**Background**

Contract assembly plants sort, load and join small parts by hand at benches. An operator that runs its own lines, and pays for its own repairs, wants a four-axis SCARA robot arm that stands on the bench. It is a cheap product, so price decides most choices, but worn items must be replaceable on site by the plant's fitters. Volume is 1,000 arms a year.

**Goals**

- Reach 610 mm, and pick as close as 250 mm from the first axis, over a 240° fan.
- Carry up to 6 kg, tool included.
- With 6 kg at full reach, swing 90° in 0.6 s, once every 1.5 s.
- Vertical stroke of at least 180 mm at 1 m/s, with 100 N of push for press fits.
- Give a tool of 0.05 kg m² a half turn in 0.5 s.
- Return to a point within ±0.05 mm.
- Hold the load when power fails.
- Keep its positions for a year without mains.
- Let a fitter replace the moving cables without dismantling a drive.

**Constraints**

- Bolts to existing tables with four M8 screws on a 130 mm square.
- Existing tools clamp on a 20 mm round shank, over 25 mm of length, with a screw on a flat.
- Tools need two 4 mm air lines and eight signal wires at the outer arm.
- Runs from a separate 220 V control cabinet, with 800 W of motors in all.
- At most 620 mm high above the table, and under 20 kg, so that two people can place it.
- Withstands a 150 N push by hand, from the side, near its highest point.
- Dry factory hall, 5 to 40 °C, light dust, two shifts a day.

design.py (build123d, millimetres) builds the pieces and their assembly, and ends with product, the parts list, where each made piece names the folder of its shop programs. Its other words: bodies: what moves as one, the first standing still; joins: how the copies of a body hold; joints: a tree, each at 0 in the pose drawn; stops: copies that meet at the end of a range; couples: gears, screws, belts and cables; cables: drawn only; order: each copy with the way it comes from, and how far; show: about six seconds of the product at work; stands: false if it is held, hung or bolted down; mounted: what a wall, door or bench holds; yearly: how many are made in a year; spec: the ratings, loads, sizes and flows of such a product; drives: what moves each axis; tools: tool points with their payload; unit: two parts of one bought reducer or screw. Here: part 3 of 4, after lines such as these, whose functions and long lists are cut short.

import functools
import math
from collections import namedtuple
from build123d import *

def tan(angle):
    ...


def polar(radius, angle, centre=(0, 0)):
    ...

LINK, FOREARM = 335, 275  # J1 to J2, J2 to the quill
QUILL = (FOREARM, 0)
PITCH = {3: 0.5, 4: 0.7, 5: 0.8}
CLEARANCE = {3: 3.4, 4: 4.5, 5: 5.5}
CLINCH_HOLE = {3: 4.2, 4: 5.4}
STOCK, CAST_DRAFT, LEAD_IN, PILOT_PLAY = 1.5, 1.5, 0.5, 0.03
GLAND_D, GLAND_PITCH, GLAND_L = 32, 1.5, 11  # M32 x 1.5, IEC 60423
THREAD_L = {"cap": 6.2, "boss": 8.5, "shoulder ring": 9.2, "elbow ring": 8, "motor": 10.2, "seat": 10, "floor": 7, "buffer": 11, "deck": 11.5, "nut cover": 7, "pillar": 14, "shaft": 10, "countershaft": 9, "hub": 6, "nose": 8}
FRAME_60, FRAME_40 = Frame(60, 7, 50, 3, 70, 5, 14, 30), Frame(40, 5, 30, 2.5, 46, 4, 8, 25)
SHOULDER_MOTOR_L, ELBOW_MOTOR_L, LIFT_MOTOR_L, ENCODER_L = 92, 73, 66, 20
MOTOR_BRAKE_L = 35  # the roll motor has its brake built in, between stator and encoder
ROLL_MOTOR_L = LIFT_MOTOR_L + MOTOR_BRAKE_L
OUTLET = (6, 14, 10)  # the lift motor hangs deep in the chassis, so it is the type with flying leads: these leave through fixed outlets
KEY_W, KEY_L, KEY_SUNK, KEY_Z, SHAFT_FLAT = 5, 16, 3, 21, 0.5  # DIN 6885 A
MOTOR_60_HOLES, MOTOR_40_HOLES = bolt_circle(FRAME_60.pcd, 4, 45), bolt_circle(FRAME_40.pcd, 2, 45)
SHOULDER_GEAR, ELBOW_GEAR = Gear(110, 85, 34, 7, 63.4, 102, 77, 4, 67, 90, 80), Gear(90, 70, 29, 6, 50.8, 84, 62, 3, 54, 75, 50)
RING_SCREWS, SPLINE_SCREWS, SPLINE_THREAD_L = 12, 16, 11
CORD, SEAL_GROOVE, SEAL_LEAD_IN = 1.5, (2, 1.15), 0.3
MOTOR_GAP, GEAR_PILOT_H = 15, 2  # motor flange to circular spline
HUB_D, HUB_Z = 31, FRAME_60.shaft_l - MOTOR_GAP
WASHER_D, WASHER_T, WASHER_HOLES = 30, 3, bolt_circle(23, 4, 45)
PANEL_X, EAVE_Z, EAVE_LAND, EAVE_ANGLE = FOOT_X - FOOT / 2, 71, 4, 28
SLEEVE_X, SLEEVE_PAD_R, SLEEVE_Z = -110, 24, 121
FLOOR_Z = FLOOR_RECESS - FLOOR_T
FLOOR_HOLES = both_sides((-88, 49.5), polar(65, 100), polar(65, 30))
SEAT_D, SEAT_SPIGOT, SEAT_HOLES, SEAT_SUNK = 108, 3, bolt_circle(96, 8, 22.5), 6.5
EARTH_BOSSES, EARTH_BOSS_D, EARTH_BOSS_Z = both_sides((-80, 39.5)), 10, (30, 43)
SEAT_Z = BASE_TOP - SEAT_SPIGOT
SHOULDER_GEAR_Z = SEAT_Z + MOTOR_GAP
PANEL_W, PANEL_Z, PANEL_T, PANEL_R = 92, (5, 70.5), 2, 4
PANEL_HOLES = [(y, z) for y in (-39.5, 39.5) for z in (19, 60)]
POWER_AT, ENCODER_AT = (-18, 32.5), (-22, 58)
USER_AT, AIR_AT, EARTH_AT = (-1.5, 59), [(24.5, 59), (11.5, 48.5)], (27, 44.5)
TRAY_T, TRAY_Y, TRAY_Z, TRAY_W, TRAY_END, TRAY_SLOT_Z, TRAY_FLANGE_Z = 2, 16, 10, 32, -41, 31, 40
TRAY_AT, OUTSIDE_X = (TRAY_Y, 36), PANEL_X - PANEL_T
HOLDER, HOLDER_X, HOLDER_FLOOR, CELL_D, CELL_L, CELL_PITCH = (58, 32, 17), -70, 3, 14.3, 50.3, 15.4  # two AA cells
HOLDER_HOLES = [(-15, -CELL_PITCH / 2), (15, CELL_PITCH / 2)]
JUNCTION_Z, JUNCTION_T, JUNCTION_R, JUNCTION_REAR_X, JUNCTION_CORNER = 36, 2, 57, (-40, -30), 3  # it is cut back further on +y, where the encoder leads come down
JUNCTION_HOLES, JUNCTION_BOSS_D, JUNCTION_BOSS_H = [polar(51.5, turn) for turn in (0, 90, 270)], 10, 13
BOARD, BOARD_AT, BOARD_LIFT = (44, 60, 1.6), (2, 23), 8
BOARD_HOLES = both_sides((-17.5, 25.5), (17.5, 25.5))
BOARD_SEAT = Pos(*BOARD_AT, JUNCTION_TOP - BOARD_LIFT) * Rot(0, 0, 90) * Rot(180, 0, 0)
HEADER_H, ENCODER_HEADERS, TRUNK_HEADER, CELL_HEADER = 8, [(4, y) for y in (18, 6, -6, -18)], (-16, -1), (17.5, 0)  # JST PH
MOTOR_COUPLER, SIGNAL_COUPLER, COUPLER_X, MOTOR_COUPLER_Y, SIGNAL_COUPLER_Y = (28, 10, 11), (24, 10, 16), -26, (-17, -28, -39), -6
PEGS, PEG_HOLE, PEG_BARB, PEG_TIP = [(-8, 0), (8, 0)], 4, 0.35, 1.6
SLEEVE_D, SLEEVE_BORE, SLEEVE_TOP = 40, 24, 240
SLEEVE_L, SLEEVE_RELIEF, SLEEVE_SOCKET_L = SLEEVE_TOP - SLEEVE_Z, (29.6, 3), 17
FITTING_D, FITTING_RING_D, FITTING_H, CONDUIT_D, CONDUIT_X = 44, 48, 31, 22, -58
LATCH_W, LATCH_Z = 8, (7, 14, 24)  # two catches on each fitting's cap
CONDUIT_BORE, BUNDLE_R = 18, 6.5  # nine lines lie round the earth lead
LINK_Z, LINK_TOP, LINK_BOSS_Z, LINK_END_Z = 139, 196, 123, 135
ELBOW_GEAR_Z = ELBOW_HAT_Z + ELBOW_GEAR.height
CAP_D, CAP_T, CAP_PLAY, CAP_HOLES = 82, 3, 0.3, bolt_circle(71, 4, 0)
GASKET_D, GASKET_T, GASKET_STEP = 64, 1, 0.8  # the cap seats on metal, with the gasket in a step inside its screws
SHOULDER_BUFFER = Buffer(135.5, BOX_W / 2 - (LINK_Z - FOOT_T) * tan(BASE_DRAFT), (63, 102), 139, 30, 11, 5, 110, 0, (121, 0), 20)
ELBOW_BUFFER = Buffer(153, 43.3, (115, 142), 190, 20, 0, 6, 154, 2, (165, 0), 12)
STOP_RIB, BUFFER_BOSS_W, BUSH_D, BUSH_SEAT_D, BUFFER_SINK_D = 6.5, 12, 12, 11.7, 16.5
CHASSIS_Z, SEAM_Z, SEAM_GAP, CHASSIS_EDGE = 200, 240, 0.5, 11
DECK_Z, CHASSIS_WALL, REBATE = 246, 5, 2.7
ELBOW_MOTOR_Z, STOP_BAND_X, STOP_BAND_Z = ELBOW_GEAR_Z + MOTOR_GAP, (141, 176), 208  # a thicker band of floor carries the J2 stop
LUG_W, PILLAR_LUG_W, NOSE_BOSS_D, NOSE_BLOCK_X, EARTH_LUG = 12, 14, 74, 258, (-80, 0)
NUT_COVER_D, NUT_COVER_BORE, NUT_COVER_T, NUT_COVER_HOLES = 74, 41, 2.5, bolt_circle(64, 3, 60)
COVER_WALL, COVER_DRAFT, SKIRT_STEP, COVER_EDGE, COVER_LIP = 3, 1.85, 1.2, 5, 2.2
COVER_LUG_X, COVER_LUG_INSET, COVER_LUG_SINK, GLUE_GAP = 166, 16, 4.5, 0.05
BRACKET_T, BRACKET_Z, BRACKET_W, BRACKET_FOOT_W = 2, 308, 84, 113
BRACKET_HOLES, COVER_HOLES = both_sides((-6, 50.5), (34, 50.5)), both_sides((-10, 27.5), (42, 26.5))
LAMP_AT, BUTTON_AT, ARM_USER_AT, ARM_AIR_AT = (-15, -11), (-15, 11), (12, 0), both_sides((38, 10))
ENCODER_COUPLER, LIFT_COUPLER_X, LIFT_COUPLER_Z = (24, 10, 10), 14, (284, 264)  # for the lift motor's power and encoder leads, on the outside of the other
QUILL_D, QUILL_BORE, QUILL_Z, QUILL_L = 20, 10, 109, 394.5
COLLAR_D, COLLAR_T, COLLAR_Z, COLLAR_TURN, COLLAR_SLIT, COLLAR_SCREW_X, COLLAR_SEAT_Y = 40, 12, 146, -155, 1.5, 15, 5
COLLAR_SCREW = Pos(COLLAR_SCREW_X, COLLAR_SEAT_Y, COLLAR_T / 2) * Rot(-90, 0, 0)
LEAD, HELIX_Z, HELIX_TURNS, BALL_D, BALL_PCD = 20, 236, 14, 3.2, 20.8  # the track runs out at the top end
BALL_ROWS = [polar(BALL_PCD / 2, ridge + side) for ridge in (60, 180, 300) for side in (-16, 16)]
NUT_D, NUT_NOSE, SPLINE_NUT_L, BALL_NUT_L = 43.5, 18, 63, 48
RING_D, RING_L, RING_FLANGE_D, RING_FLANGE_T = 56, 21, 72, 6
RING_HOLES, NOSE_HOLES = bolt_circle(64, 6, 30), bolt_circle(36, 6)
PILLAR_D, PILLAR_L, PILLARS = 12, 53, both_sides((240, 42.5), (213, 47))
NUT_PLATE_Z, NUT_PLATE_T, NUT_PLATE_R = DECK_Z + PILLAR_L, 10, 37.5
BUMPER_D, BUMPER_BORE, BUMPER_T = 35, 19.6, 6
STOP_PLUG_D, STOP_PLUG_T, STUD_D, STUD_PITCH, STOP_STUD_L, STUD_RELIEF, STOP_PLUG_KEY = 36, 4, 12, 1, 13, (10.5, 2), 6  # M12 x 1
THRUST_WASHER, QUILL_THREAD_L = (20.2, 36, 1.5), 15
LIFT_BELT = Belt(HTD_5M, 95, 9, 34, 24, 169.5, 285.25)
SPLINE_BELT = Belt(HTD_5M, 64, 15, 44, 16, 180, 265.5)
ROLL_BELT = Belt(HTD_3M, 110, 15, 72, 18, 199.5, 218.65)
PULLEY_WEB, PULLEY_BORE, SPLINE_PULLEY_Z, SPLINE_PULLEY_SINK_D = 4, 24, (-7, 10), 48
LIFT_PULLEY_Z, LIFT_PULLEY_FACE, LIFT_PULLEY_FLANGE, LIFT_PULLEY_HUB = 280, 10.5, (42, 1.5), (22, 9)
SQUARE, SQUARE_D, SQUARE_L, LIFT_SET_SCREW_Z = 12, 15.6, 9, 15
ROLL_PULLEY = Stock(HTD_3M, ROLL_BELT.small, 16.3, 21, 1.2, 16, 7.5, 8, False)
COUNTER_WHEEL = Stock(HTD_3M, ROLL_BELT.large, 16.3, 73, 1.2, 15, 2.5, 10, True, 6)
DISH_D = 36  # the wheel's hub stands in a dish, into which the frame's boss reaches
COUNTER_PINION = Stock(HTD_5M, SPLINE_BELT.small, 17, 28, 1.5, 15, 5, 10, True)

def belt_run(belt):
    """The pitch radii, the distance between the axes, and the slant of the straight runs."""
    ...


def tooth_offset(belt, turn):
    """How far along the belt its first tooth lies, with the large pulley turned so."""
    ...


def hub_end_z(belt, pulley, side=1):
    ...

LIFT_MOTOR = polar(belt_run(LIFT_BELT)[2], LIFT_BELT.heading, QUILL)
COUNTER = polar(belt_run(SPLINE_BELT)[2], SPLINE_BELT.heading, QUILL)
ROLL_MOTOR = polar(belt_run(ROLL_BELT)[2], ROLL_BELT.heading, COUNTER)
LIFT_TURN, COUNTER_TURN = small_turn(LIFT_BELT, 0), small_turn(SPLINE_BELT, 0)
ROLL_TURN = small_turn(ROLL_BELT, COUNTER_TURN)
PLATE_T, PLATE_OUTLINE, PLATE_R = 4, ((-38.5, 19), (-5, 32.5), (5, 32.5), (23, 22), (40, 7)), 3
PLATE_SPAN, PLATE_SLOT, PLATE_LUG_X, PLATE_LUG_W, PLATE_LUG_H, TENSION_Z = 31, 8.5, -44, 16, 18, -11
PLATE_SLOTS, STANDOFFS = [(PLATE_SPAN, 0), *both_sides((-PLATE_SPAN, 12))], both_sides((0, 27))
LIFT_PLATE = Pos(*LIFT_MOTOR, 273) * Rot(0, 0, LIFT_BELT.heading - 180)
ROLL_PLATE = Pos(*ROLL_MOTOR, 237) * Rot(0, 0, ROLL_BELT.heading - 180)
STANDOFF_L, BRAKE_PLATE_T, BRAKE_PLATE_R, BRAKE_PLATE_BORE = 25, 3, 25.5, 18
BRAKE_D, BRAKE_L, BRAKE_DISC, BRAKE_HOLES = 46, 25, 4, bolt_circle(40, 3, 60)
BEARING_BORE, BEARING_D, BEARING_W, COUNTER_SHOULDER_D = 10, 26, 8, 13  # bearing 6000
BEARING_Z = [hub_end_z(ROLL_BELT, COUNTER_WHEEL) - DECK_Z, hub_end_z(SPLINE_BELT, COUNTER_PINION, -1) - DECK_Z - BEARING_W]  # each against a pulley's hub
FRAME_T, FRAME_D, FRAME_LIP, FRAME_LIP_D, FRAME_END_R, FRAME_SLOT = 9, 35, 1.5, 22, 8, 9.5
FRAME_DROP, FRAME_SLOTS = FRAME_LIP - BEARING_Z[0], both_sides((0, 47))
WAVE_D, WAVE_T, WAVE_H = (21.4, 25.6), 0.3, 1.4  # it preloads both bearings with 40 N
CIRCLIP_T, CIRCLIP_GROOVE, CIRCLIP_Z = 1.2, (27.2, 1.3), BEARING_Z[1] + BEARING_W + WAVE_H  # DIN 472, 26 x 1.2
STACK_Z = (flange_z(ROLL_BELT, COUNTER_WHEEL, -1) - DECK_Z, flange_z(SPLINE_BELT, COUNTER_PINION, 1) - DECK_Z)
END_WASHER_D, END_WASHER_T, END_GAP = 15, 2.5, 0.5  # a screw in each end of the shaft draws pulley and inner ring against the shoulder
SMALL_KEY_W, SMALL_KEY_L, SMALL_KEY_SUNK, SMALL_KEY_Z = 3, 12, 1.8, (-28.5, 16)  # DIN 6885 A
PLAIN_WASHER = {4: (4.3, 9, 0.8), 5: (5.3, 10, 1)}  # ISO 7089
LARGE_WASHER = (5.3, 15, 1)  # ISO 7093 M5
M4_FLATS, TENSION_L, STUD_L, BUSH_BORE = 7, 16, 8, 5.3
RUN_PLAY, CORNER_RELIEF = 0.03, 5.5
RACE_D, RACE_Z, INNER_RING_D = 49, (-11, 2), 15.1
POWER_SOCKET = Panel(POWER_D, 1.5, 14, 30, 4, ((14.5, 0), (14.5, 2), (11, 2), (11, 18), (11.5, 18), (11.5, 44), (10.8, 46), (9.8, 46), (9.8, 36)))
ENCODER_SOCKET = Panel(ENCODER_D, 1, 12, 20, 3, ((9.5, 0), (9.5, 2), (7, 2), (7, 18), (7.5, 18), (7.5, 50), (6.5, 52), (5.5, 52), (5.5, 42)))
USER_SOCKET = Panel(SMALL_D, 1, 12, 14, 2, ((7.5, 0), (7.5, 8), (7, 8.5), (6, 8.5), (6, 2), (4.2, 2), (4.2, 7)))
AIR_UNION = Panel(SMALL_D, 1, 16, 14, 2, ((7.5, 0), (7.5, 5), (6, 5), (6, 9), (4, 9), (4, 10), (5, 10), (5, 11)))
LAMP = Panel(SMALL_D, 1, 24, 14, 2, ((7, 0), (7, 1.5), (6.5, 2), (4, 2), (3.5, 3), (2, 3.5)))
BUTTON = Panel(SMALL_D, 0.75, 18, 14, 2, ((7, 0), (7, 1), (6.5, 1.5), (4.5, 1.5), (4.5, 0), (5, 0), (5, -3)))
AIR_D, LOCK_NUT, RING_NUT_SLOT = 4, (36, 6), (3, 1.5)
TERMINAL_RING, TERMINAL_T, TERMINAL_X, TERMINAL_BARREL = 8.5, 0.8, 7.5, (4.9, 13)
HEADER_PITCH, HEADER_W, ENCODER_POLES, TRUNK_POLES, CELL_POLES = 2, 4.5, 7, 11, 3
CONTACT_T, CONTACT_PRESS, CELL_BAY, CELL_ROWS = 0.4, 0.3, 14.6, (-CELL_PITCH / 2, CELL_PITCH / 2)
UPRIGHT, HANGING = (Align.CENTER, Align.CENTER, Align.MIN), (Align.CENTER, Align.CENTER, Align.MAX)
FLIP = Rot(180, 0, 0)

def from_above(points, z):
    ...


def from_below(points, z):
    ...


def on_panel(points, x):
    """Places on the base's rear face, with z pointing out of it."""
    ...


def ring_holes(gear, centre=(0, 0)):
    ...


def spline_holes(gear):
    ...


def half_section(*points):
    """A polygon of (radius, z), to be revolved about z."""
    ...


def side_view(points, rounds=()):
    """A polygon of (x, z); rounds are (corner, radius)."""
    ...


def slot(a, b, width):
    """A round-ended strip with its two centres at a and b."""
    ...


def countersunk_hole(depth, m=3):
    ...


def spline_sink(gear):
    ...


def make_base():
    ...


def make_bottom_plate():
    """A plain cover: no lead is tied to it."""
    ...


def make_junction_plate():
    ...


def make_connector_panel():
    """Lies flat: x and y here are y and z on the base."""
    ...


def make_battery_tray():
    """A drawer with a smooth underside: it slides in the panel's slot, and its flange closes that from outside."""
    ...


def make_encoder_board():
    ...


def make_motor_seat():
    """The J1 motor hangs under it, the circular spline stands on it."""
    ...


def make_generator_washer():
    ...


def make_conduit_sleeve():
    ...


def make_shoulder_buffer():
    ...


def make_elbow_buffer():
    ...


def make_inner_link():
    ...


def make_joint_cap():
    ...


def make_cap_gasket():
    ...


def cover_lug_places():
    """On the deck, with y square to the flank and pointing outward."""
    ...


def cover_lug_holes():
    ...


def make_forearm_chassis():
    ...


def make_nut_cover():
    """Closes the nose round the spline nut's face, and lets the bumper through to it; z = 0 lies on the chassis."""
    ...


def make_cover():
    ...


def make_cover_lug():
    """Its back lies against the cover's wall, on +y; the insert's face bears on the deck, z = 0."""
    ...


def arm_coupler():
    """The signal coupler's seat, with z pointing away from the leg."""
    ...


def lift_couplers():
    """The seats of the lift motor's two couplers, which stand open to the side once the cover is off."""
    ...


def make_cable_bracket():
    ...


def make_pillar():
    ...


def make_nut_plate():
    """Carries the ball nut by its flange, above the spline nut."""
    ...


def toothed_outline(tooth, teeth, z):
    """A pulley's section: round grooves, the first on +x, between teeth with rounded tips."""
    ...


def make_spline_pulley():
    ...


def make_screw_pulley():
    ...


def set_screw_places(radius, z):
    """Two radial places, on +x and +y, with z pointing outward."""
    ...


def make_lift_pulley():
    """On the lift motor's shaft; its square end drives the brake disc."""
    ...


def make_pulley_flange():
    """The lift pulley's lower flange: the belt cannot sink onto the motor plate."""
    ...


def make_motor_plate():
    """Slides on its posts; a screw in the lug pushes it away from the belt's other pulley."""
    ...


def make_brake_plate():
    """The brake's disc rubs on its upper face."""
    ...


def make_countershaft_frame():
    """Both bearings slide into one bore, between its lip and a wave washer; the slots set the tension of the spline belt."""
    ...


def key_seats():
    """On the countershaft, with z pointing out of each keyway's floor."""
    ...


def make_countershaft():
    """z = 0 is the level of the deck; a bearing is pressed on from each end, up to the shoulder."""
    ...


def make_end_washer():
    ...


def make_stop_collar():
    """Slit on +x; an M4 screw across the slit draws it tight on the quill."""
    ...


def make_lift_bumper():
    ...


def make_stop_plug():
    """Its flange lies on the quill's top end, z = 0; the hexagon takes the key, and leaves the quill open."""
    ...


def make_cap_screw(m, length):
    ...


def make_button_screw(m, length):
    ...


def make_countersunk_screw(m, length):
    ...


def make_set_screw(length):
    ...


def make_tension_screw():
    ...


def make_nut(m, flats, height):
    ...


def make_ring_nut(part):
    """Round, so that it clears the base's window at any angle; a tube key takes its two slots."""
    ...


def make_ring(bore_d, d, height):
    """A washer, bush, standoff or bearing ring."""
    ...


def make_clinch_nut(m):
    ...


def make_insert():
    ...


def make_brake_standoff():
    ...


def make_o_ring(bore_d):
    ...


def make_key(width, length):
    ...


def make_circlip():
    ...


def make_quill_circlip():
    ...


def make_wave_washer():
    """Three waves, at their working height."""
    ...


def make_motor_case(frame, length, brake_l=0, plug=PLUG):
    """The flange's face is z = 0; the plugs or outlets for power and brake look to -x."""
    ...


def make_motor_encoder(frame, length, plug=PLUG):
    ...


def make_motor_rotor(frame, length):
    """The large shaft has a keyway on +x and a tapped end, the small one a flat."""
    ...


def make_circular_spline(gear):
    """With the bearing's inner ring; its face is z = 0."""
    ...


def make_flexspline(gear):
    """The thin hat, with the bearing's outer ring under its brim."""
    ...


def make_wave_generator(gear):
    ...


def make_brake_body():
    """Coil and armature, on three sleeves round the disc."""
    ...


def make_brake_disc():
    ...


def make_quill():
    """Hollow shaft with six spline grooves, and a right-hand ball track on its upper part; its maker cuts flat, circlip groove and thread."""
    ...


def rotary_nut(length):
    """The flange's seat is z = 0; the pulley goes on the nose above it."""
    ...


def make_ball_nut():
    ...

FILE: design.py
def make_spline_nut():
    with BuildPart() as nut:
        add(rotary_nut(SPLINE_NUT_L))
        with Locations(from_above(BALL_ROWS, NUT_NOSE - 3)):
            Cylinder(BALL_D / 2 - RUN_PLAY, SPLINE_NUT_L - 6, align=HANGING)  # the rows of balls
    return nut.part


def make_nut_ring():
    """The flanged outer ring of a rotary nut's support bearing."""
    r, hole, race, low = (RING_D - PILOT_PLAY) / 2, NUT_D / 2 + 0.5, RACE_D / 2 + RUN_PLAY, RING_FLANGE_T - RING_L
    z0, z1 = RACE_Z[0] - RUN_PLAY, RACE_Z[1] + RUN_PLAY
    with BuildPart() as ring:
        revolve(half_section((hole, low), (r - LEAD_IN, low), (r, low + LEAD_IN), (r, 0), (RING_FLANGE_D / 2, 0), (RING_FLANGE_D / 2, RING_FLANGE_T), (hole, RING_FLANGE_T), (hole, z1), (race, z1), (race, z0), (hole, z0)), Axis.Z)
        with Locations(RING_HOLES):
            Hole(CLEARANCE[4] / 2)
    return ring.part


def belt_point(belt, along, out):
    """The point that lies so far along the loop, clockwise from the top of the large pulley, and so far outside the pitch line."""
    r1, r2, centres, slant = belt_run(belt)
    run, wrap, lean = centres * math.cos(slant), r2 * (math.pi - 2 * slant), 90 - math.degrees(slant)
    along %= belt.teeth * belt.tooth.pitch
    if along < run:
        return polar(along, lean - 90, polar(r1 + out, lean))
    if along < run + wrap:
        return polar(r2 + out, lean - math.degrees((along - run) / r2), (centres, 0))
    if along < 2 * run + wrap:
        return polar(along - run - wrap, -lean - 90, polar(r2 + out, -lean, (centres, 0)))
    return polar(r1 + out, -lean - math.degrees((along - 2 * run - wrap) / r1))


def make_belt(belt, turn):
    """The large pulley turns about z, the small one lies on +x."""
    tooth, first, (r1, r2, centres, slant) = belt.tooth, tooth_offset(belt, turn), belt_run(belt)
    outline = [(-u, depth) for u, depth in tooth.half[::-1]] + list(tooth.half)
    lean = 90 - math.degrees(slant)
    with BuildPart() as loop:
        with BuildSketch():
            with BuildLine():
                large = CenterArc((0, 0), r1 + tooth.back, lean, 360 - 2 * lean)
                small = CenterArc((centres, 0), r2 + tooth.back, -lean, 2 * lean)
                Line(large @ 1, small @ 0)
                Line(small @ 1, large @ 0)
            make_face()
            Polygon(*[belt_point(belt, first + k * tooth.pitch + u, -tooth.land - depth) for k in range(belt.teeth) for u, depth in outline][::-1], align=None, mode=Mode.SUBTRACT)
        extrude(amount=belt.width / 2, both=True)
    return loop.part


def make_stock_pulley(pulley):
    """Flanged, with a keyway on +x or two set screws; the hub's end is z = 0."""
    rim = pulley.hub_l - pulley.dish
    low = rim + pulley.flange_t
    with BuildPart() as part:
        extrude(toothed_outline(pulley.tooth, pulley.teeth, low), pulley.face, dir=(0, 0, 1))
        with Locations((0, 0, rim), (0, 0, low + pulley.face)):
            Cylinder(pulley.flange_d / 2, pulley.flange_t, align=UPRIGHT)
        if pulley.dish:
            with Locations((0, 0, rim)):
                Cylinder(DISH_D / 2, pulley.dish, align=UPRIGHT, mode=Mode.SUBTRACT)
        Cylinder(pulley.hub_d / 2, pulley.hub_l, align=UPRIGHT)
        Hole(pulley.bore / 2)
        if pulley.keyed:
            Box(pulley.bore / 2 + SMALL_KEY_W - SMALL_KEY_SUNK + 0.2, SMALL_KEY_W, 2 * (low + pulley.face), align=(Align.MIN, Align.CENTER, Align.MIN), mode=Mode.SUBTRACT)
        else:
            with Locations(set_screw_places(0, pulley.hub_l / 2)):
                Cylinder(2, pulley.hub_d / 2, align=UPRIGHT, mode=Mode.SUBTRACT)
    return part.part


# ======== Bought: electrical parts


def make_panel_part(part, hole=0):
    """Its head stands on z = 0, its threaded barrel goes through the panel below."""
    with BuildPart() as body:
        revolve(half_section((hole / 2, -part.barrel), (part.d / 2, -part.barrel), (part.d / 2, 0), *part.head, (hole / 2, part.head[-1][1])), Axis.Z)
    return body.part


def make_button_cap():
    (r, top), _, _, (rim, floor) = BUTTON.head[-4:]
    with BuildPart() as cap:
        Cylinder(r - RUN_PLAY, top + 0.3, align=UPRIGHT)
        Cylinder(rim - RUN_PLAY, -floor, align=HANGING)
    return cap.part


def make_conduit_fitting():
    """Swivel fitting: the conduit snaps into its top, and a split insert in its foot closes round the whole bundle."""
    r, ring, hole, m, top = FITTING_D / 2, FITTING_RING_D / 2, CONDUIT_BORE / 2, GLAND_D / 2, FITTING_H
    with BuildPart() as fitting:
        revolve(half_section((hole + 1, -GLAND_L), (m - 1, -GLAND_L), (m, 1 - GLAND_L), (m, 0), (r, 0), (ring, 2), (ring, 7), (r + 0.5, 9), (r, top),
                             (CONDUIT_D / 2, top), (CONDUIT_D / 2, top - 1), (hole, top - 1), (hole, 1 - GLAND_L)), Axis.Z)
        fillet(fitting.edges().group_by(Axis.Z)[-1].sort_by(SortBy.RADIUS)[-1], 4)
        for side in (1, -1):
            catch = [(r - 2, LATCH_Z[0]), (ring - 0.5, LATCH_Z[0]), (ring - 0.5, LATCH_Z[1]), (r - 0.5, LATCH_Z[2]), (r - 2, LATCH_Z[2])]
            extrude(side_view([(side * x, z) for x, z in catch]), LATCH_W / 2, both=True)
    return fitting.part


def make_ring_terminal():
    d, height = TERMINAL_BARREL
    with BuildPart() as terminal:
        with BuildSketch():
            Circle(TERMINAL_RING / 2)
            add(slot((0, 0), (TERMINAL_X, 0), d - 1))
            Circle(PLAIN_WASHER[4][0] / 2, mode=Mode.SUBTRACT)
        extrude(amount=TERMINAL_T)
        with Locations((TERMINAL_X, 0)):
            Cylinder(d / 2, height, align=UPRIGHT)
    return terminal.part


def make_header(poles):
    """With its plug in it; the pins lie along x."""
    with BuildPart() as header:
        Box((poles + 1) * HEADER_PITCH, HEADER_W, HEADER_H - 2, align=UPRIGHT)
        Box(poles * HEADER_PITCH + 1, HEADER_W - 1, HEADER_H, align=UPRIGHT)
    return header.part


def make_coupler(size):
    """A keyed socket with a latching plug in each end; two split pegs snap into 2 mm sheet."""
    (length, width, height), peg, tip = size, PEG_HOLE / 2 - 0.05, -JUNCTION_T - PEG_TIP
    with BuildPart() as snap:
        revolve(half_section((0, 0), (peg, 0), (peg, -JUNCTION_T), (PEG_HOLE / 2 + PEG_BARB, -JUNCTION_T), (peg - 0.5, tip), (0, tip)), Axis.Z)
        Box(1.2, 2 * PEG_HOLE, -tip, align=HANGING, mode=Mode.SUBTRACT)
    with BuildPart() as coupler:
        Box(length - 4, width, height, align=UPRIGHT)
        with Locations((0, 0, height / 2)):
            Box(length, width - 1, height - 2)
        with Locations(PEGS):
            add(snap.part)
    return coupler.part


def make_cell_holder():
    with BuildPart() as holder:
        Box(*HOLDER, align=UPRIGHT)
        with BuildSketch(Plane.YZ):  # the lips of each trough snap over its cell
            with Locations([(y, HOLDER_FLOOR + CELL_BAY / 2) for y in CELL_ROWS]):
                Circle(CELL_BAY / 2)
                Rectangle(CELL_BAY, CELL_BAY / 2, align=(Align.CENTER, Align.MAX))
                Rectangle(CELL_D - 0.8, CELL_D, align=(Align.CENTER, Align.MIN))
        extrude(amount=HOLDER[0] / 2 - 2, both=True, mode=Mode.SUBTRACT)
        with Locations(from_above(HOLDER_HOLES, HOLDER_FLOOR)):
            add(countersunk_hole(HOLDER_FLOOR), mode=Mode.SUBTRACT)
    return holder.part


def make_cell_contact():
    """A leaf on the holder's end wall, x = 0, bowed toward the cell."""
    bow, mid, top, t = (HOLDER[0] - 4 - CELL_L) / 2 + CONTACT_PRESS, CELL_D / 2, CELL_D - 1, CONTACT_T
    with BuildPart() as leaf:
        extrude(side_view([(0, 0), (t, 0), (t, 2), (bow, mid - 1), (bow, mid + 1), (t, top), (0, top), (bow - t, mid + 1), (bow - t, mid - 1), (0, 2)]), 2.5, both=True)
    return leaf.part


def make_cell():
    r = CELL_D / 2
    with BuildPart() as cell:
        revolve(half_section((0, 0), (r - 0.4, 0), (r, 0.5), (r, CELL_L - 1.7), (r - 0.4, CELL_L - 1.2), (2.55, CELL_L - 1.2), (2.55, CELL_L), (0, CELL_L)), Axis.Z)
    return cell.part


# ======== Places

ARM = Pos(LINK, 0)
SHOULDER_MOTOR, SHOULDER_UNIT = Pos(0, 0, SEAT_Z), Pos(0, 0, SHOULDER_GEAR_Z)
ELBOW_MOTOR, ELBOW_UNIT = ARM * Pos(0, 0, ELBOW_MOTOR_Z) * FLIP, ARM * Pos(0, 0, ELBOW_GEAR_Z) * FLIP
SHOULDER_CAP, ELBOW_CAP = Pos(0, 0, LINK_TOP - CAP_T), ARM * Pos(0, 0, LINK_END_Z + CAP_T) * FLIP
SHOULDER_BUSH, ELBOW_BUSH = Pos(*SHOULDER_BUFFER.screw, LINK_Z) * FLIP, ARM * Pos(*ELBOW_BUFFER.screw, CHASSIS_Z) * FLIP
KEY_SEAT = Pos(FRAME_60.shaft_d / 2 - KEY_SUNK, 0, KEY_Z) * Rot(0, 90, 0)
NOSE, COUNTERSHAFT = ARM * Pos(*QUILL), ARM * Pos(*COUNTER, DECK_Z)
SPLINE_NUT, BALL_NUT = NOSE * Pos(0, 0, DECK_Z), NOSE * Pos(0, 0, NUT_PLATE_Z) * FLIP
COLLAR, QUILL_TOP = NOSE * Pos(0, 0, COLLAR_Z) * Rot(0, 0, COLLAR_TURN), NOSE * Pos(0, 0, QUILL_Z + QUILL_L)
PLATES = [ARM * LIFT_PLATE, ARM * ROLL_PLATE]
LIFT_CASE, ROLL_CASE = PLATES[0] * Rot(0, 0, -90), PLATES[1] * Pos(0, 0, PLATE_T) * FLIP
LIFT_SHAFT = Pos(LIFT_CASE.position) * Rot(0, 0, LIFT_TURN)
ROLL_SHAFT = Pos(ROLL_CASE.position) * Rot(0, 0, ROLL_TURN) * FLIP
LIFT_PINION = ARM * Pos(*LIFT_MOTOR, LIFT_PULLEY_Z) * Rot(0, 0, LIFT_TURN)
ROLL_PINION = ARM * Pos(*ROLL_MOTOR, hub_end_z(ROLL_BELT, ROLL_PULLEY)) * Rot(0, 0, ROLL_TURN) * FLIP
SPINDLE = COUNTERSHAFT * Rot(0, 0, COUNTER_TURN)

STACK_ENDS = [SPINDLE * Pos(0, 0, STACK_Z[0]) * FLIP, SPINDLE * Pos(0, 0, STACK_Z[1])]
BRAKE = PLATES[0] * Pos(0, 0, PLATE_T + STANDOFF_L + BRAKE_PLATE_T)
TENSION_TIP_X = -PLATE_SPAN - LUG_W / 2 - (STOCK - TENSION_Z + 2) * tan(CAST_DRAFT)
BRACKET_UNDER = BRACKET_Z - BRACKET_T
BOARD_TOP, HOLDER_SEAT = BOARD_SEAT * Pos(0, 0, BOARD[2]), Pos(HOLDER_X, TRAY_Y, TRAY_Z + TRAY_T)
PANEL_EARTH, ARM_EARTH = on_panel([EARTH_AT], PANEL_X)[0] * FLIP * Rot(0, 0, 180), ARM * Pos(*EARTH_LUG, DECK_Z)
HARNESS_EARTH, BASE_EARTH = [place * Rot(0, 0, turn) for place, turn in zip(from_below(EARTH_BOSSES, EARTH_BOSS_Z[0]), (0, 180))]


def on(place, points, z=0, flip=False):
    return [place * spot for spot in (from_below if flip else from_above)(points, z)]


def base_coupler(y):
    return Pos(COUPLER_X, y, JUNCTION_Z) * FLIP


def outside(panel_points, arm_points=()):
    """Where the heads of panel parts sit, on the connector panel and on the cable bracket."""
    return on_panel(panel_points, OUTSIDE_X) + on(ARM, arm_points, BRACKET_Z)


def behind(places):
    return [place * Pos(0, 0, -PANEL_T) * FLIP for place in places]


def set_screws(place, shaft_d, z, length):
    """The first bears on the flat."""
    return [place * set_screw_places(shaft_d / 2 - flat + length, z)[k] for k, flat in enumerate((SHAFT_FLAT, 0))]


def belt_place(belt, centre):
    return ARM * Pos(*centre, belt.z) * Rot(0, 0, belt.heading)


if __name__ == "__main__":
    base, bottom_plate, connector_panel, battery_tray, encoder_board = make_base(), make_bottom_plate(), make_connector_panel(), make_battery_tray(), make_encoder_board()
    junction_plate, motor_seat, generator_washer, conduit_sleeve = make_junction_plate(), make_motor_seat(), make_generator_washer(), make_conduit_sleeve()
    inner_link, joint_cap, cap_gasket, shoulder_buffer, elbow_buffer = make_inner_link(), make_joint_cap(), make_cap_gasket(), make_shoulder_buffer(), make_elbow_buffer()
    forearm_chassis, nut_cover, cover, cable_bracket = make_forearm_chassis(), make_nut_cover(), make_cover(), make_cable_bracket()
    cover_lug, insert = make_cover_lug(), make_insert()
    pillar, nut_plate, spline_pulley, screw_pulley, lift_pulley = make_pillar(), make_nut_plate(), make_spline_pulley(), make_screw_pulley(), make_lift_pulley()
    motor_plate, brake_plate, countershaft_frame, countershaft = make_motor_plate(), make_brake_plate(), make_countershaft_frame(), make_countershaft()
    end_washer, pulley_flange, stop_collar, lift_bumper, stop_plug = make_end_washer(), make_pulley_flange(), make_stop_collar(), make_lift_bumper(), make_stop_plug()
    shoulder_case, shoulder_encoder, shoulder_rotor = [make(FRAME_60, SHOULDER_MOTOR_L) for make in (make_motor_case, make_motor_encoder, make_motor_rotor)]
    elbow_case, elbow_encoder, elbow_rotor = [make(FRAME_60, ELBOW_MOTOR_L) for make in (make_motor_case, make_motor_encoder, make_motor_rotor)]
    lift_case, lift_encoder, lift_rotor = make_motor_case(FRAME_40, LIFT_MOTOR_L, plug=OUTLET), make_motor_encoder(FRAME_40, LIFT_MOTOR_L, OUTLET), make_motor_rotor(FRAME_40, LIFT_MOTOR_L)
    roll_case, roll_encoder, roll_rotor = make_motor_case(FRAME_40, ROLL_MOTOR_L, MOTOR_BRAKE_L), make_motor_encoder(FRAME_40, ROLL_MOTOR_L), make_motor_rotor(FRAME_40, ROLL_MOTOR_L)
    shoulder_spline, shoulder_flexspline, shoulder_generator = [make(SHOULDER_GEAR) for make in (make_circular_spline, make_flexspline, make_wave_generator)]
    elbow_spline, elbow_flexspline, elbow_generator = [make(ELBOW_GEAR) for make in (make_circular_spline, make_flexspline, make_wave_generator)]
    quill, ball_nut, spline_nut, nut_ring = make_quill(), make_ball_nut(), make_spline_nut(), make_nut_ring()
    lift_belt, spline_belt, roll_belt = make_belt(LIFT_BELT, 0), make_belt(SPLINE_BELT, 0), make_belt(ROLL_BELT, COUNTER_TURN)
    roll_pulley, counter_wheel, counter_pinion = [make_stock_pulley(pulley) for pulley in (ROLL_PULLEY, COUNTER_WHEEL, COUNTER_PINION)]
    brake_body, brake_disc, brake_standoff, key, circlip, tension_screw = make_brake_body(), make_brake_disc(), make_brake_standoff(), make_key(KEY_W, KEY_L), make_circlip(), make_tension_screw()
    small_key, wave_washer, quill_circlip, thrust_washer = make_key(SMALL_KEY_W, SMALL_KEY_L), make_wave_washer(), make_quill_circlip(), make_ring(*THRUST_WASHER)
    inner_ring, outer_ring = make_ring(BEARING_BORE, INNER_RING_D, BEARING_W), make_ring(INNER_RING_D + 2 * RUN_PLAY, BEARING_D, BEARING_W)
    power_socket, encoder_socket, user_socket, lamp, button = [make_panel_part(part) for part in (POWER_SOCKET, ENCODER_SOCKET, USER_SOCKET, LAMP, BUTTON)]
    air_union, button_cap, conduit_fitting, ring_terminal = make_panel_part(AIR_UNION, AIR_D), make_button_cap(), make_conduit_fitting(), make_ring_terminal()
    power_nut, encoder_nut, panel_nut = make_ring_nut(POWER_SOCKET), make_ring_nut(ENCODER_SOCKET), make_nut(USER_SOCKET.d, USER_SOCKET.across, USER_SOCKET.nut)
    motor_coupler, signal_coupler, encoder_coupler = [make_coupler(size) for size in (MOTOR_COUPLER, SIGNAL_COUPLER, ENCODER_COUPLER)]
    lock_nut, nut_m4, thin_nut_m4 = make_nut(GLAND_D, *LOCK_NUT), make_nut(4, M4_FLATS, 3.2), make_nut(4, M4_FLATS, 2)
    encoder_header, trunk_header, cell_header = [make_header(poles) for poles in (ENCODER_POLES, TRUNK_POLES, CELL_POLES)]
    cell_holder, cell_contact, cell, board_standoff = make_cell_holder(), make_cell_contact(), make_cell(), make_ring(3, CLINCH_HOLE[3], BOARD_LIFT)
    washer_m4, washer_m5, clinch_m3, clinch_m4 = make_ring(*PLAIN_WASHER[4]), make_ring(*PLAIN_WASHER[5]), make_clinch_nut(3), make_clinch_nut(4)
    large_washer = make_ring(*LARGE_WASHER)
    long_bush, short_bush = [make_ring(BUSH_BORE, BUSH_D, buffer.sleeve) for buffer in (SHOULDER_BUFFER, ELBOW_BUFFER)]
    seal_67, seal_90, seal_54, seal_75 = [make_o_ring(d) for gear in (SHOULDER_GEAR, ELBOW_GEAR) for d in (gear.spline_seal, gear.hat_seal)]
    cap_m3x8, cap_m3x20, cap_m3x30 = [make_cap_screw(3, length) for length in (8, 20, 30)]
    cap_m4x8, cap_m4x10, cap_m4x12, cap_m4x16, cap_m4x20, cap_m4x35, cap_m4x50 = [make_cap_screw(4, length) for length in (8, 10, 12, 16, 20, 35, 50)]
    cap_m5x16, cap_m5x20, cap_m5x30, cap_m5x80 = [make_cap_screw(5, length) for length in (16, 20, 30, 80)]
    button_m3x6, button_m3x8, button_m4x8, button_m4x16, button_m5x10 = [make_button_screw(*size) for size in ((3, 6), (3, 8), (4, 8), (4, 16), (5, 10))]
    sunk_m3x5, sunk_m3x8, sunk_m4x10 = [make_countersunk_screw(*size) for size in ((3, 5), (3, 8), (4, 10))]
    set_m4x4, set_m4x6 = make_set_screw(4), make_set_screw(6)
    seal_50, seal_z = make_o_ring(FRAME_60.pilot_d), SEAL_GROOVE[1] / 2

    assembly = Compound(children=[
        Pos(0, 0, 0) * base,  # Base-1
        Pos(0, 0, FLOOR_Z) * bottom_plate,  # Bottom plate-1
        *[place * button_m3x8 for place in from_below(FLOOR_HOLES, FLOOR_Z)],  # Bottom plate screw
        Plane.YZ.offset(OUTSIDE_X).location * connector_panel,  # Connector panel-1
        *[place * button_m4x8 for place in outside(PANEL_HOLES)],  # Panel screw
        outside([POWER_AT])[0] * power_socket,  # Power socket-1
        behind(outside([POWER_AT]))[0] * power_nut,  # Power socket nut-1
        outside([ENCODER_AT])[0] * encoder_socket,  # Encoder socket-1
        behind(outside([ENCODER_AT]))[0] * encoder_nut,  # Encoder socket nut-1
        *[place * user_socket for place in outside([USER_AT], [ARM_USER_AT])],  # User socket
        *[place * panel_nut for place in behind(outside([USER_AT], [ARM_USER_AT]))],  # User socket nut
        *[place * air_union for place in outside(AIR_AT, ARM_AIR_AT)],  # Air union
        *[place * panel_nut for place in behind(outside(AIR_AT, ARM_AIR_AT))],  # Air union nut
        outside([EARTH_AT])[0] * button_m4x8,  # Earth stud-1
        *[place * ring_terminal for place in (PANEL_EARTH, ARM_EARTH, BASE_EARTH, HARNESS_EARTH)],  # Earth terminal
        PANEL_EARTH * Pos(0, 0, TERMINAL_T) * nut_m4,  # Earth nut-1
        *[place * Pos(0, 0, TERMINAL_T) * cap_m4x8 for place in (ARM_EARTH, BASE_EARTH, HARNESS_EARTH)],  # Earth screw
        Pos(0, 0, 0) * battery_tray,  # Battery tray-1
        behind(outside([TRAY_AT]))[0] * clinch_m3,  # Tray clinch nut-1
        on_panel([TRAY_AT], OUTSIDE_X - TRAY_T)[0] * button_m3x6,  # Tray screw-1
        Pos(0, 0, JUNCTION_Z) * junction_plate,  # Junction plate-1
        *[place * button_m4x8 for place in from_below(JUNCTION_HOLES, JUNCTION_Z)],  # Junction plate screw
        *[place * motor_coupler for place in (*[base_coupler(y) for y in MOTOR_COUPLER_Y], ARM * lift_couplers()[0])],  # Motor coupler
        *[place * signal_coupler for place in (base_coupler(SIGNAL_COUPLER_Y), ARM * arm_coupler())],  # Signal coupler
        ARM * lift_couplers()[1] * encoder_coupler,  # Encoder coupler-1
        *[place * board_standoff for place in on(BOARD_SEAT, BOARD_HOLES, -BOARD_LIFT)],  # Board standoff
        BOARD_SEAT * encoder_board,  # Encoder board-1
        *[place * button_m3x6 for place in on(BOARD_TOP, BOARD_HOLES)],  # Board screw
        *[place * encoder_header for place in on(BOARD_TOP, ENCODER_HEADERS)],  # Encoder header
        BOARD_TOP * Pos(*TRUNK_HEADER) * Rot(0, 0, 90) * trunk_header,  # Trunk header-1
        BOARD_TOP * Pos(*CELL_HEADER) * Rot(0, 0, 90) * cell_header,  # Cell header-1
        HOLDER_SEAT * cell_holder,  # Cell holder-1
        *[place * sunk_m3x5 for place in on(HOLDER_SEAT, HOLDER_HOLES, HOLDER_FLOOR)],  # Holder screw
        *[HOLDER_SEAT * Pos(0, y, HOLDER_FLOOR) * Rot(0, 0, turn) * Pos(2 - HOLDER[0] / 2, 0) * cell_contact for y in CELL_ROWS for turn in (0, 180)],  # Cell contact
        *[HOLDER_SEAT * Pos(-CELL_L / 2, y, HOLDER_FLOOR + CELL_D / 2) * Rot(0, 90, 0) * cell for y in CELL_ROWS],  # Cell
        Pos(SLEEVE_X, 0, SLEEVE_Z) * conduit_sleeve,  # Conduit sleeve-1
        *[place * conduit_fitting for place in (Pos(SLEEVE_X, 0, SLEEVE_TOP) * Rot(0, 0, 180), ARM * Pos(CONDUIT_X, 0, BRACKET_Z))],  # Conduit fitting
        ARM * Pos(CONDUIT_X, 0, BRACKET_UNDER) * FLIP * lock_nut,  # Conduit lock nut-1

        SHOULDER_MOTOR * motor_seat,  # Motor seat-1
        *[place * cap_m5x16 for place in on(SHOULDER_UNIT, SEAT_HOLES, GEAR_PILOT_H - SEAT_SUNK)],  # Seat screw
        SHOULDER_MOTOR * shoulder_case,  # Shoulder motor-1
        SHOULDER_MOTOR * shoulder_encoder,  # Shoulder encoder-1
        SHOULDER_MOTOR * shoulder_rotor,  # Shoulder rotor-1
        *[place * cap_m5x16 for motor in (SHOULDER_MOTOR, ELBOW_MOTOR) for place in on(motor, MOTOR_60_HOLES, -FRAME_60.flange_t, True)],  # Arm motor screw
        *[motor * Pos(0, 0, seal_z) * seal_50 for motor in (SHOULDER_MOTOR, ELBOW_MOTOR)],  # Motor seal
        *[motor * KEY_SEAT * key for motor in (SHOULDER_MOTOR, ELBOW_MOTOR)],  # Key
        SHOULDER_UNIT * shoulder_spline,  # Shoulder circular spline-1
        SHOULDER_UNIT * shoulder_flexspline,  # Shoulder flexspline-1
        SHOULDER_UNIT * shoulder_generator,  # Shoulder wave generator-1
        SHOULDER_UNIT * Pos(0, 0, seal_z) * seal_67,  # Shoulder spline seal-1
        SHOULDER_UNIT * Pos(0, 0, SHOULDER_GEAR.height - seal_z) * seal_90,  # Shoulder hat seal-1
        *[place * cap_m4x20 for place in on(SHOULDER_MOTOR, spline_holes(SHOULDER_GEAR), spline_sink(SHOULDER_GEAR), True)],  # Shoulder spline screw
        *[place * cap_m4x35 for place in on(SHOULDER_UNIT, ring_holes(SHOULDER_GEAR), SHOULDER_GEAR.ring_z, True)],  # Shoulder ring screw
        *[unit * Pos(0, 0, HUB_Z) * generator_washer for unit in (SHOULDER_UNIT, ELBOW_UNIT)],  # Generator washer
        *[unit * Pos(0, 0, HUB_Z + WASHER_T) * cap_m4x12 for unit in (SHOULDER_UNIT, ELBOW_UNIT)],  # Shaft screw
        *[place * cap_m3x8 for unit in (SHOULDER_UNIT, ELBOW_UNIT) for place in on(unit, WASHER_HOLES, HUB_Z + WASHER_T)],  # Washer screw

        Pos(0, 0, 0) * inner_link,  # Inner link-1
        *[seat * Pos(0, 0, -(GASKET_STEP + GASKET_T) / 2) * cap_gasket for seat in (SHOULDER_CAP, ELBOW_CAP)],  # Cap gasket
        *[seat * joint_cap for seat in (SHOULDER_CAP, ELBOW_CAP)],  # Joint cap
        *[place * sunk_m3x8 for seat in (SHOULDER_CAP, ELBOW_CAP) for place in on(seat, CAP_HOLES, CAP_T)],  # Cap screw
        Pos(0, 0, LINK_Z) * shoulder_buffer,  # Shoulder buffer-1
        SHOULDER_BUSH * long_bush,  # Shoulder buffer bush-1
        SHOULDER_BUSH * Pos(0, 0, SHOULDER_BUFFER.sleeve) * large_washer,  # Shoulder buffer washer-1
        SHOULDER_BUSH * Pos(0, 0, SHOULDER_BUFFER.sleeve + LARGE_WASHER[2]) * cap_m5x30,  # Shoulder buffer screw-1

        ELBOW_UNIT * elbow_spline,  # Elbow circular spline-1
        ELBOW_UNIT * elbow_flexspline,  # Elbow flexspline-1
        ELBOW_UNIT * elbow_generator,  # Elbow wave generator-1
        ELBOW_UNIT * Pos(0, 0, seal_z) * seal_54,  # Elbow spline seal-1
        ELBOW_UNIT * Pos(0, 0, ELBOW_GEAR.height - seal_z) * seal_75,  # Elbow hat seal-1
        *[place * cap_m3x20 for place in on(ELBOW_MOTOR, spline_holes(ELBOW_GEAR), spline_sink(ELBOW_GEAR), True)],  # Elbow spline screw
        *[place * cap_m3x30 for place in on(ELBOW_UNIT, ring_holes(ELBOW_GEAR), ELBOW_GEAR.ring_z, True)],  # Elbow ring screw
        ELBOW_MOTOR * elbow_case,  # Elbow motor-1
        ELBOW_MOTOR * elbow_encoder,  # Elbow encoder-1
        ELBOW_MOTOR * elbow_rotor,  # Elbow rotor-1
        ARM * forearm_chassis,  # Forearm chassis-1
        ARM * Pos(0, 0, CHASSIS_Z) * elbow_buffer,  # Elbow buffer-1
        ELBOW_BUSH * short_bush,  # Elbow buffer bush-1
        ELBOW_BUSH * Pos(0, 0, ELBOW_BUFFER.sleeve) * large_washer,  # Elbow buffer washer-1
        ELBOW_BUSH * Pos(0, 0, ELBOW_BUFFER.sleeve + LARGE_WASHER[2]) * cap_m5x20,  # Elbow buffer screw-1

        COUNTERSHAFT * countershaft_frame,  # Countershaft frame-1
        SPINDLE * countershaft,  # Countershaft-1
        *[COUNTERSHAFT * Pos(0, 0, z) * inner_ring for z in BEARING_Z],  # Bearing inner ring
        *[COUNTERSHAFT * Pos(0, 0, z) * outer_ring for z in BEARING_Z],  # Bearing outer ring
        COUNTERSHAFT * Pos(0, 0, CIRCLIP_Z - WAVE_H) * wave_washer,  # Wave washer-1
        COUNTERSHAFT * Pos(0, 0, CIRCLIP_Z) * circlip,  # Circlip-1
        *[SPINDLE * seat * small_key for seat in key_seats()],  # Counter key
        SPINDLE * Pos(0, 0, BEARING_Z[0]) * FLIP * counter_wheel,  # Counter wheel-1
        SPINDLE * Pos(0, 0, BEARING_Z[1] + BEARING_W) * counter_pinion,  # Counter pinion-1
        *[end * end_washer for end in STACK_ENDS],  # End washer
        *[end * Pos(0, 0, END_WASHER_T) * sunk_m4x10 for end in STACK_ENDS],  # End screw
        *[place * washer_m5 for place in on(COUNTERSHAFT, FRAME_SLOTS, FRAME_T)],  # Frame washer
        *[place * cap_m5x20 for place in on(COUNTERSHAFT, FRAME_SLOTS, FRAME_T + PLAIN_WASHER[5][2])],  # Frame screw
        *[place * motor_plate for place in PLATES],  # Motor plate
        *[place * washer_m4 for plate in PLATES for place in on(plate, PLATE_SLOTS, PLATE_T)],  # Plate washer
        *[place * cap_m4x12 for plate in PLATES for place in on(plate, PLATE_SLOTS, PLATE_T + PLAIN_WASHER[4][2])],  # Plate screw
        *[plate * Pos(TENSION_TIP_X - TENSION_L, 0, TENSION_Z) * Rot(0, -90, 0) * tension_screw for plate in PLATES],  # Tension screw
        *[plate * Pos(PLATE_LUG_X - PLATE_T, 0, TENSION_Z) * Rot(0, -90, 0) * thin_nut_m4 for plate in PLATES],  # Tension nut
        *[place * cap_m4x10 for motor in (LIFT_CASE, ROLL_CASE) for place in on(motor, MOTOR_40_HOLES, -FRAME_40.flange_t, True)],  # Quill motor screw
        ROLL_CASE * roll_case,  # Roll motor-1
        ROLL_CASE * roll_encoder,  # Roll encoder-1
        ROLL_SHAFT * roll_rotor,  # Roll rotor-1
        ROLL_PINION * roll_pulley,  # Roll pulley-1
        *[place * set_m4x4 for place in set_screws(ROLL_PINION, FRAME_40.shaft_d, ROLL_PULLEY.hub_l / 2, 4)],  # Roll set screw
        belt_place(ROLL_BELT, COUNTER) * roll_belt,  # Roll belt-1
        belt_place(SPLINE_BELT, QUILL) * spline_belt,  # Spline belt-1
        LIFT_CASE * lift_case,  # Lift motor-1
        LIFT_CASE * lift_encoder,  # Lift encoder-1
        LIFT_SHAFT * lift_rotor,  # Lift rotor-1
        LIFT_PINION * lift_pulley,  # Lift pulley-1
        LIFT_PINION * FLIP * pulley_flange,  # Pulley flange-1
        *[place * set_m4x6 for place in set_screws(LIFT_PINION, FRAME_40.shaft_d, LIFT_SET_SCREW_Z, 6)],  # Lift set screw
        belt_place(LIFT_BELT, QUILL) * lift_belt,  # Lift belt-1
        *[place * brake_standoff for place in on(PLATES[0], STANDOFFS, PLATE_T)],  # Brake standoff
        BRAKE * Pos(0, 0, -BRAKE_PLATE_T) * brake_plate,  # Brake plate-1
        *[place * cap_m4x8 for place in on(BRAKE, STANDOFFS)],  # Brake plate screw
        BRAKE * brake_body,  # Brake-1
        Pos(BRAKE.position) * Rot(0, 0, LIFT_TURN) * brake_disc,  # Brake disc-1
        *[place * cap_m3x30 for place in on(BRAKE, BRAKE_HOLES, BRAKE_L)],  # Brake screw

        SPLINE_NUT * nut_ring,  # Spline nut ring-1
        SPLINE_NUT * spline_nut,  # Spline nut-1
        *[place * cap_m4x16 for place in on(SPLINE_NUT, RING_HOLES, RING_FLANGE_T)],  # Spline ring screw
        SPLINE_NUT * Pos(0, 0, NUT_NOSE) * spline_pulley,  # Spline pulley-1
        *[place * button_m5x10 for nut in (SPLINE_NUT, BALL_NUT) for place in on(nut, NOSE_HOLES, NUT_NOSE + PULLEY_WEB)],  # Pulley screw
        *[place * pillar for place in on(ARM, PILLARS, DECK_Z)],  # Pillar
        NOSE * Pos(0, 0, NUT_PLATE_Z) * nut_plate,  # Nut plate-1
        *[place * cap_m5x80 for place in on(ARM, PILLARS, NUT_PLATE_Z + NUT_PLATE_T)],  # Pillar screw
        BALL_NUT * nut_ring,  # Ball nut ring-1
        BALL_NUT * ball_nut,  # Ball nut-1
        *[place * button_m4x16 for place in on(BALL_NUT, RING_HOLES, RING_FLANGE_T)],  # Ball ring screw
        BALL_NUT * Pos(0, 0, NUT_NOSE) * screw_pulley,  # Screw pulley-1
        NOSE * Pos(0, 0, QUILL_Z) * quill,  # Quill-1
        COLLAR * stop_collar,  # Stop collar-1
        COLLAR * COLLAR_SCREW * cap_m4x16,  # Collar screw-1
        NOSE * Pos(0, 0, COLLAR_Z - CIRCLIP_T) * Rot(0, 0, -90) * quill_circlip,  # Quill circlip-1
        *[place * lift_bumper for place in (COLLAR * Pos(0, 0, COLLAR_T), QUILL_TOP * FLIP)],  # Lift bumper
        QUILL_TOP * FLIP * Pos(0, 0, BUMPER_T) * thrust_washer,  # Thrust washer-1
        QUILL_TOP * stop_plug,  # Stop plug-1
        NOSE * Pos(0, 0, CHASSIS_Z) * nut_cover,  # Nut cover-1
        *[place * sunk_m3x8 for place in on(NOSE, NUT_COVER_HOLES, CHASSIS_Z - NUT_COVER_T, True)],  # Nut cover screw

        ARM * cable_bracket,  # Cable bracket-1
        *[place * cap_m4x10 for place in on(ARM, BRACKET_HOLES, DECK_Z + BRACKET_T)],  # Bracket screw
        *[place * clinch_m4 for place in on(ARM, COVER_HOLES, BRACKET_UNDER, True)],  # Bracket clinch nut
        outside([], [LAMP_AT])[0] * lamp,  # Status lamp-1
        behind(outside([], [LAMP_AT]))[0] * panel_nut,  # Lamp nut-1
        outside([], [BUTTON_AT])[0] * button,  # Release button-1
        outside([], [BUTTON_AT])[0] * button_cap,  # Release button cap-1
        behind(outside([], [BUTTON_AT]))[0] * panel_nut,  # Button nut-1
        ARM * cover,  # Cover-1
        *[place * button_m4x8 for place in on(ARM, COVER_HOLES, BRACKET_Z + COVER_WALL)],  # Cover screw
        *[ARM * place * cover_lug for place in cover_lug_places()],  # Cover lug
        *[ARM * place * FLIP * insert for place in cover_lug_places()],  # Lug insert
        *[place * cap_m4x50 for place in on(ARM, cover_lug_holes(), CHASSIS_Z + COVER_LUG_SINK, True)],  # Lug screw
    ])


# ======== Product


def copies(name, last, first=1):
    return [f"{name}-{k}" for k in range(first, last + 1)]


def made(name, material, finish, **more):
    return {name: {"folder": name.lower().replace(" ", "_"), "material": material, "finish": finish, **more}}


def bought(names, what, material=None, finish=None, grams=None, **more):
    entry = {"bought": what, "material": material, "finish": finish, "grams": grams, **more}
    return {name: {key: value for key, value in entry.items() if value} for name in names.split(", ")}


def xyz(place, point=(0, 0, 0)):
    return [round(value, 3) for value in (place * Pos(*point)).position]


def threads(d, places, length, pitch=None, male=False):
    """Each runs from its place into the piece, along -z of that place."""
    return [{"male": male, "d": d, "pitch": pitch or PITCH[d], "from": xyz(place), "to": xyz(place, (0, 0, -length))} for place in places]


def servo(name, watts, frame, grams, option=""):
    what = f"AC servo motor {watts} W, 220 V, 3000 rpm, 6000 at most, {frame.size} mm flange, 17-bit absolute encoder{option}"
    tapped = threads(4, [Pos(0, 0, frame.shaft_l)], THREAD_L["shaft"]) if frame == FRAME_60 else None
    return {**bought(f"{name} motor", what, "aluminium", "black paint", grams[0]), **bought(f"{name} encoder", what, "PA6", "dark grey plastic", grams[1]), **bought(f"{name} rotor", what, "steel", "steel", grams[2], threads=tapped)}

def reducer(name, size, gear, grams):
    what = f"strain wave reducer, hat unit {size}, {gear.ratio} to 1, with crossed roller bearing"
    return {**bought(f"{name} circular spline", what, "alloy steel", "steel", grams[0], threads=threads(gear.screw, from_below(spline_holes(gear), 0), SPLINE_THREAD_L)),
            **bought(f"{name} flexspline", what, "alloy steel", "blackened steel", grams[1]),
            **bought(f"{name} wave generator", what, "alloy steel", "steel", grams[2], threads=threads(3, from_above(WASHER_HOLES, HUB_Z), THREAD_L["hub"])),
            **bought(f"{name} spline seal", f"ORING {gear.spline_seal}x{CORD}"), **bought(f"{name} hat seal", f"ORING {gear.hat_seal}x{CORD}")}


def panel_nut_entry(name, part, shape="hexagon"):
    return bought(name, f"lock nut M{part.d}x{part.pitch}, {shape} {part.across}, brass", "brass", "nickel", threads=threads(part.d, [FLIP], part.nut, part.pitch))


def panel_entry(name, what, part, material, finish, grams):
    return bought(name, what, material, finish, grams, threads=threads(part.d, [Pos()], part.barrel, part.pitch, True))


def pulley_entry(name, pulley, belt, grams):
    what = f"timing pulley HTD {pulley.tooth.pitch}M, {pulley.teeth} teeth, {belt.width} mm belt, bore {pulley.bore}"
    if pulley.dish:
        what += f", dished {DISH_D} x {pulley.dish} on the hub's side"
    if pulley.keyed:
        return bought(name, f"{what}, keyway {SMALL_KEY_W}", "aluminium 6061", "aluminium", grams)
    return bought(name, what, "aluminium 6061", "aluminium", grams, threads=threads(4, set_screw_places(pulley.hub_d / 2, pulley.hub_l / 2), (pulley.hub_d - pulley.bore) / 2))


def belt_entry(name, belt, grams):
    what = f"timing belt round-tooth {belt.tooth.pitch} mm, {belt.width} wide, endless, {belt.teeth * belt.tooth.pitch} long, {belt.teeth} teeth"
    return bought(name, what, "rubber", "black rubber", grams, flexible=True)


def hinge(name, on_body, moves, place, span=None):
    return {"name": name, "type": "hinge", "on": on_body, "moves": moves, "at": xyz(place), "axis": [0, 0, 1], **({"range": [-span, span]} if span else {})}


def put(names, way=None, travel=40, **more):
    return {"put": [names] if isinstance(names, str) else names, **({"from": list(way), "travel": travel} if way else {}), **more}


def way_of(place):
    """The direction of a place's z axis."""
    return [round(value, 5) for value in place.z_axis.direction]


def put_set_screws(name, place):
    return [put(f"{name}-{k + 1}", way_of(spot), 15) for k, spot in enumerate(set_screws(place, 0, 0, 0))]


def group(name, *steps):
    return {"group": name, "steps": list(steps)}


def motor_parts(name):
    return [f"{name} {part}-1" for part in ("motor", "encoder", "rotor")]


def reducer_parts(name):
    return [f"{name} {part}-1" for part in ("circular spline", "flexspline", "wave generator")]


def buffer_parts(name):
    return [f"{name} buffer{part}-1" for part in ("", " bush", " washer", " screw")]


def plate_steps(k):
    """The tensioner of motor plate k, after its motor has gone in."""
    back = way_of(PLATES[k - 1] * Rot(0, -90, 0))
    return [group(f"tensioner {k}", put(f"Tension screw-{k}"), put(f"Tension nut-{k}", [-v for v in back], 20)), put(f"@tensioner {k}", back, 20)]


def lug_steps(k):
    """Cover lug k comes out of its mould with the insert in it, and is bonded into the cover."""
    return [group(f"lug {k}", put(f"Lug insert-{k}"), put(f"Cover lug-{k}", UP, 15)), put(f"@lug {k}", DOWN)]


UP, DOWN, FRONT, REAR = (0, 0, 1), (0, 0, -1), (1, 0, 0), (-1, 0, 0)
WHITE, SCREW_SPLINE, SPLINE_UNIT = "#f2f2f0 paint", "ball screw spline shaft 20 mm, lead 20, hollow, with rotary ball nut", "rotary ball spline nut 20 mm with support bearing"
BRAKE_UNIT, BUTTON_UNIT, HOLDER_UNIT = "spring-applied brake 0.5 N m, 24 V, square hub 12, 46 x 25", "push button switch M12, normally open, 36 V, 2 A", "battery holder 2 x AA, a plus lead for each cell and a common minus"
NOSE_THREADS = threads(5, from_above(NOSE_HOLES, NUT_NOSE), THREAD_L["nose"])

pieces = {
    **made("Base", "aluminium A356", WHITE, threads=threads(GLAND_D, [Pos(SLEEVE_X, 0, SLEEVE_Z)], 14, GLAND_PITCH)),
    **made("Bottom plate", "steel DC01", "zinc steel"),
    **made("Junction plate", "steel DC01", "zinc steel"),
    **made("Connector panel", "steel DC01", "zinc steel"),
    **made("Battery tray", "steel DC01", "zinc steel"),
    **made("Encoder board", "FR4", "green"),
    **made("Motor seat", "aluminium 6061-T6", "aluminium"),
    **made("Generator washer", "steel C45", "blackened steel"),
    **made("Conduit sleeve", "aluminium 6061-T6", "black anodised", threads=threads(GLAND_D, [Pos(0, 0, -SLEEVE_RELIEF[1])], GLAND_L - 1, GLAND_PITCH, True)),
    **made("Inner link", "aluminium A356", WHITE),
    **made("Joint cap", "aluminium 5052-H32", WHITE),
    **made("Cap gasket", "rubber NBR", "black rubber"),
    **made("Shoulder buffer", "rubber NBR", "black rubber"),
    **made("Elbow buffer", "rubber NBR", "black rubber"),
    **made("Forearm chassis", "aluminium A356", WHITE),
    **made("Nut cover", "aluminium A380", WHITE),
    **made("Cover", "ABS", "#f2f2f0 plastic"),
    **made("Cover lug", "ABS", "#f2f2f0 plastic"),
    **made("Cable bracket", "steel DC01", "zinc steel"),
    **made("Pillar", "aluminium 6061-T6", "aluminium"),
    **made("Nut plate", "aluminium 6061-T6", "aluminium"),
    **made("Spline pulley", "aluminium 6061-T6", "aluminium"),
    **made("Screw pulley", "aluminium 6061-T6", "aluminium"),
    **made("Lift pulley", "aluminium 7075-T6", "aluminium"),
    **made("Motor plate", "mild steel S235", "zinc steel"),
    **made("Brake plate", "mild steel S235", "blackened steel"),
    **made("Countershaft frame", "aluminium 6061-T6", "aluminium"),
    **made("Countershaft", "steel C45", "steel"),
    **made("End washer", "free-cutting steel 11SMnPb30", "steel"),
    **made("Pulley flange", "aluminium 6061-T6", "aluminium"),
    **made("Stop collar", "aluminium 6061-T6", "polished aluminium"),
    **made("Lift bumper", "rubber NBR", "black rubber"),
    **made("Stop plug", "steel C45", "blackened steel", threads=threads(STUD_D, [Pos(0, 0, -STUD_RELIEF[1])], STOP_STUD_L - STUD_RELIEF[1], STUD_PITCH, True)),

    **servo("Shoulder", 400, FRAME_60, (880, 80, 290), ", oil seal"), **servo("Elbow", 200, FRAME_60, (580, 80, 190), ", oil seal"),
    **servo("Lift", 100, FRAME_40, (340, 40, 70), ", flying leads with plugs"), **servo("Roll", 100, FRAME_40, (540, 40, 90), ", holding brake 0.32 N m 24 V"),
    **reducer("Shoulder", 25, SHOULDER_GEAR, (520, 620, 170)), **reducer("Elbow", 20, ELBOW_GEAR, (320, 370, 120)),
    **bought("Motor seal", f"ORING {FRAME_60.pilot_d}x{CORD}"),
    **bought("Key", "parallel key DIN6885 A 5 x 5 x 16, steel C45", "steel C45", "bright steel", 3),
    **bought("Counter key", "parallel key DIN6885 A 3 x 3 x 12, steel C45", "steel C45", "bright steel", 0.8),
    **bought("Quill", SCREW_SPLINE, "hardened steel", "chrome", 670, threads=threads(STUD_D, [Pos(0, 0, QUILL_L)], QUILL_THREAD_L, STUD_PITCH)),
    **bought("Quill circlip", "shaft circlip DIN 471 20 x 1.2, groove 19 x 1.3", "spring steel", "blackened spring steel", 1.3, flexible=True),
    **bought("Thrust washer", "PTFE-faced steel thrust washer 20 x 36 x 1.5", "steel", "dark grey steel", 7.6),
    **bought("Ball nut", SCREW_SPLINE, "bearing steel", "steel", 330, threads=NOSE_THREADS),
    **bought("Ball nut ring", SCREW_SPLINE, "bearing steel", "steel", 150),
    **bought("Spline nut", SPLINE_UNIT, "bearing steel", "steel", 360, threads=NOSE_THREADS),
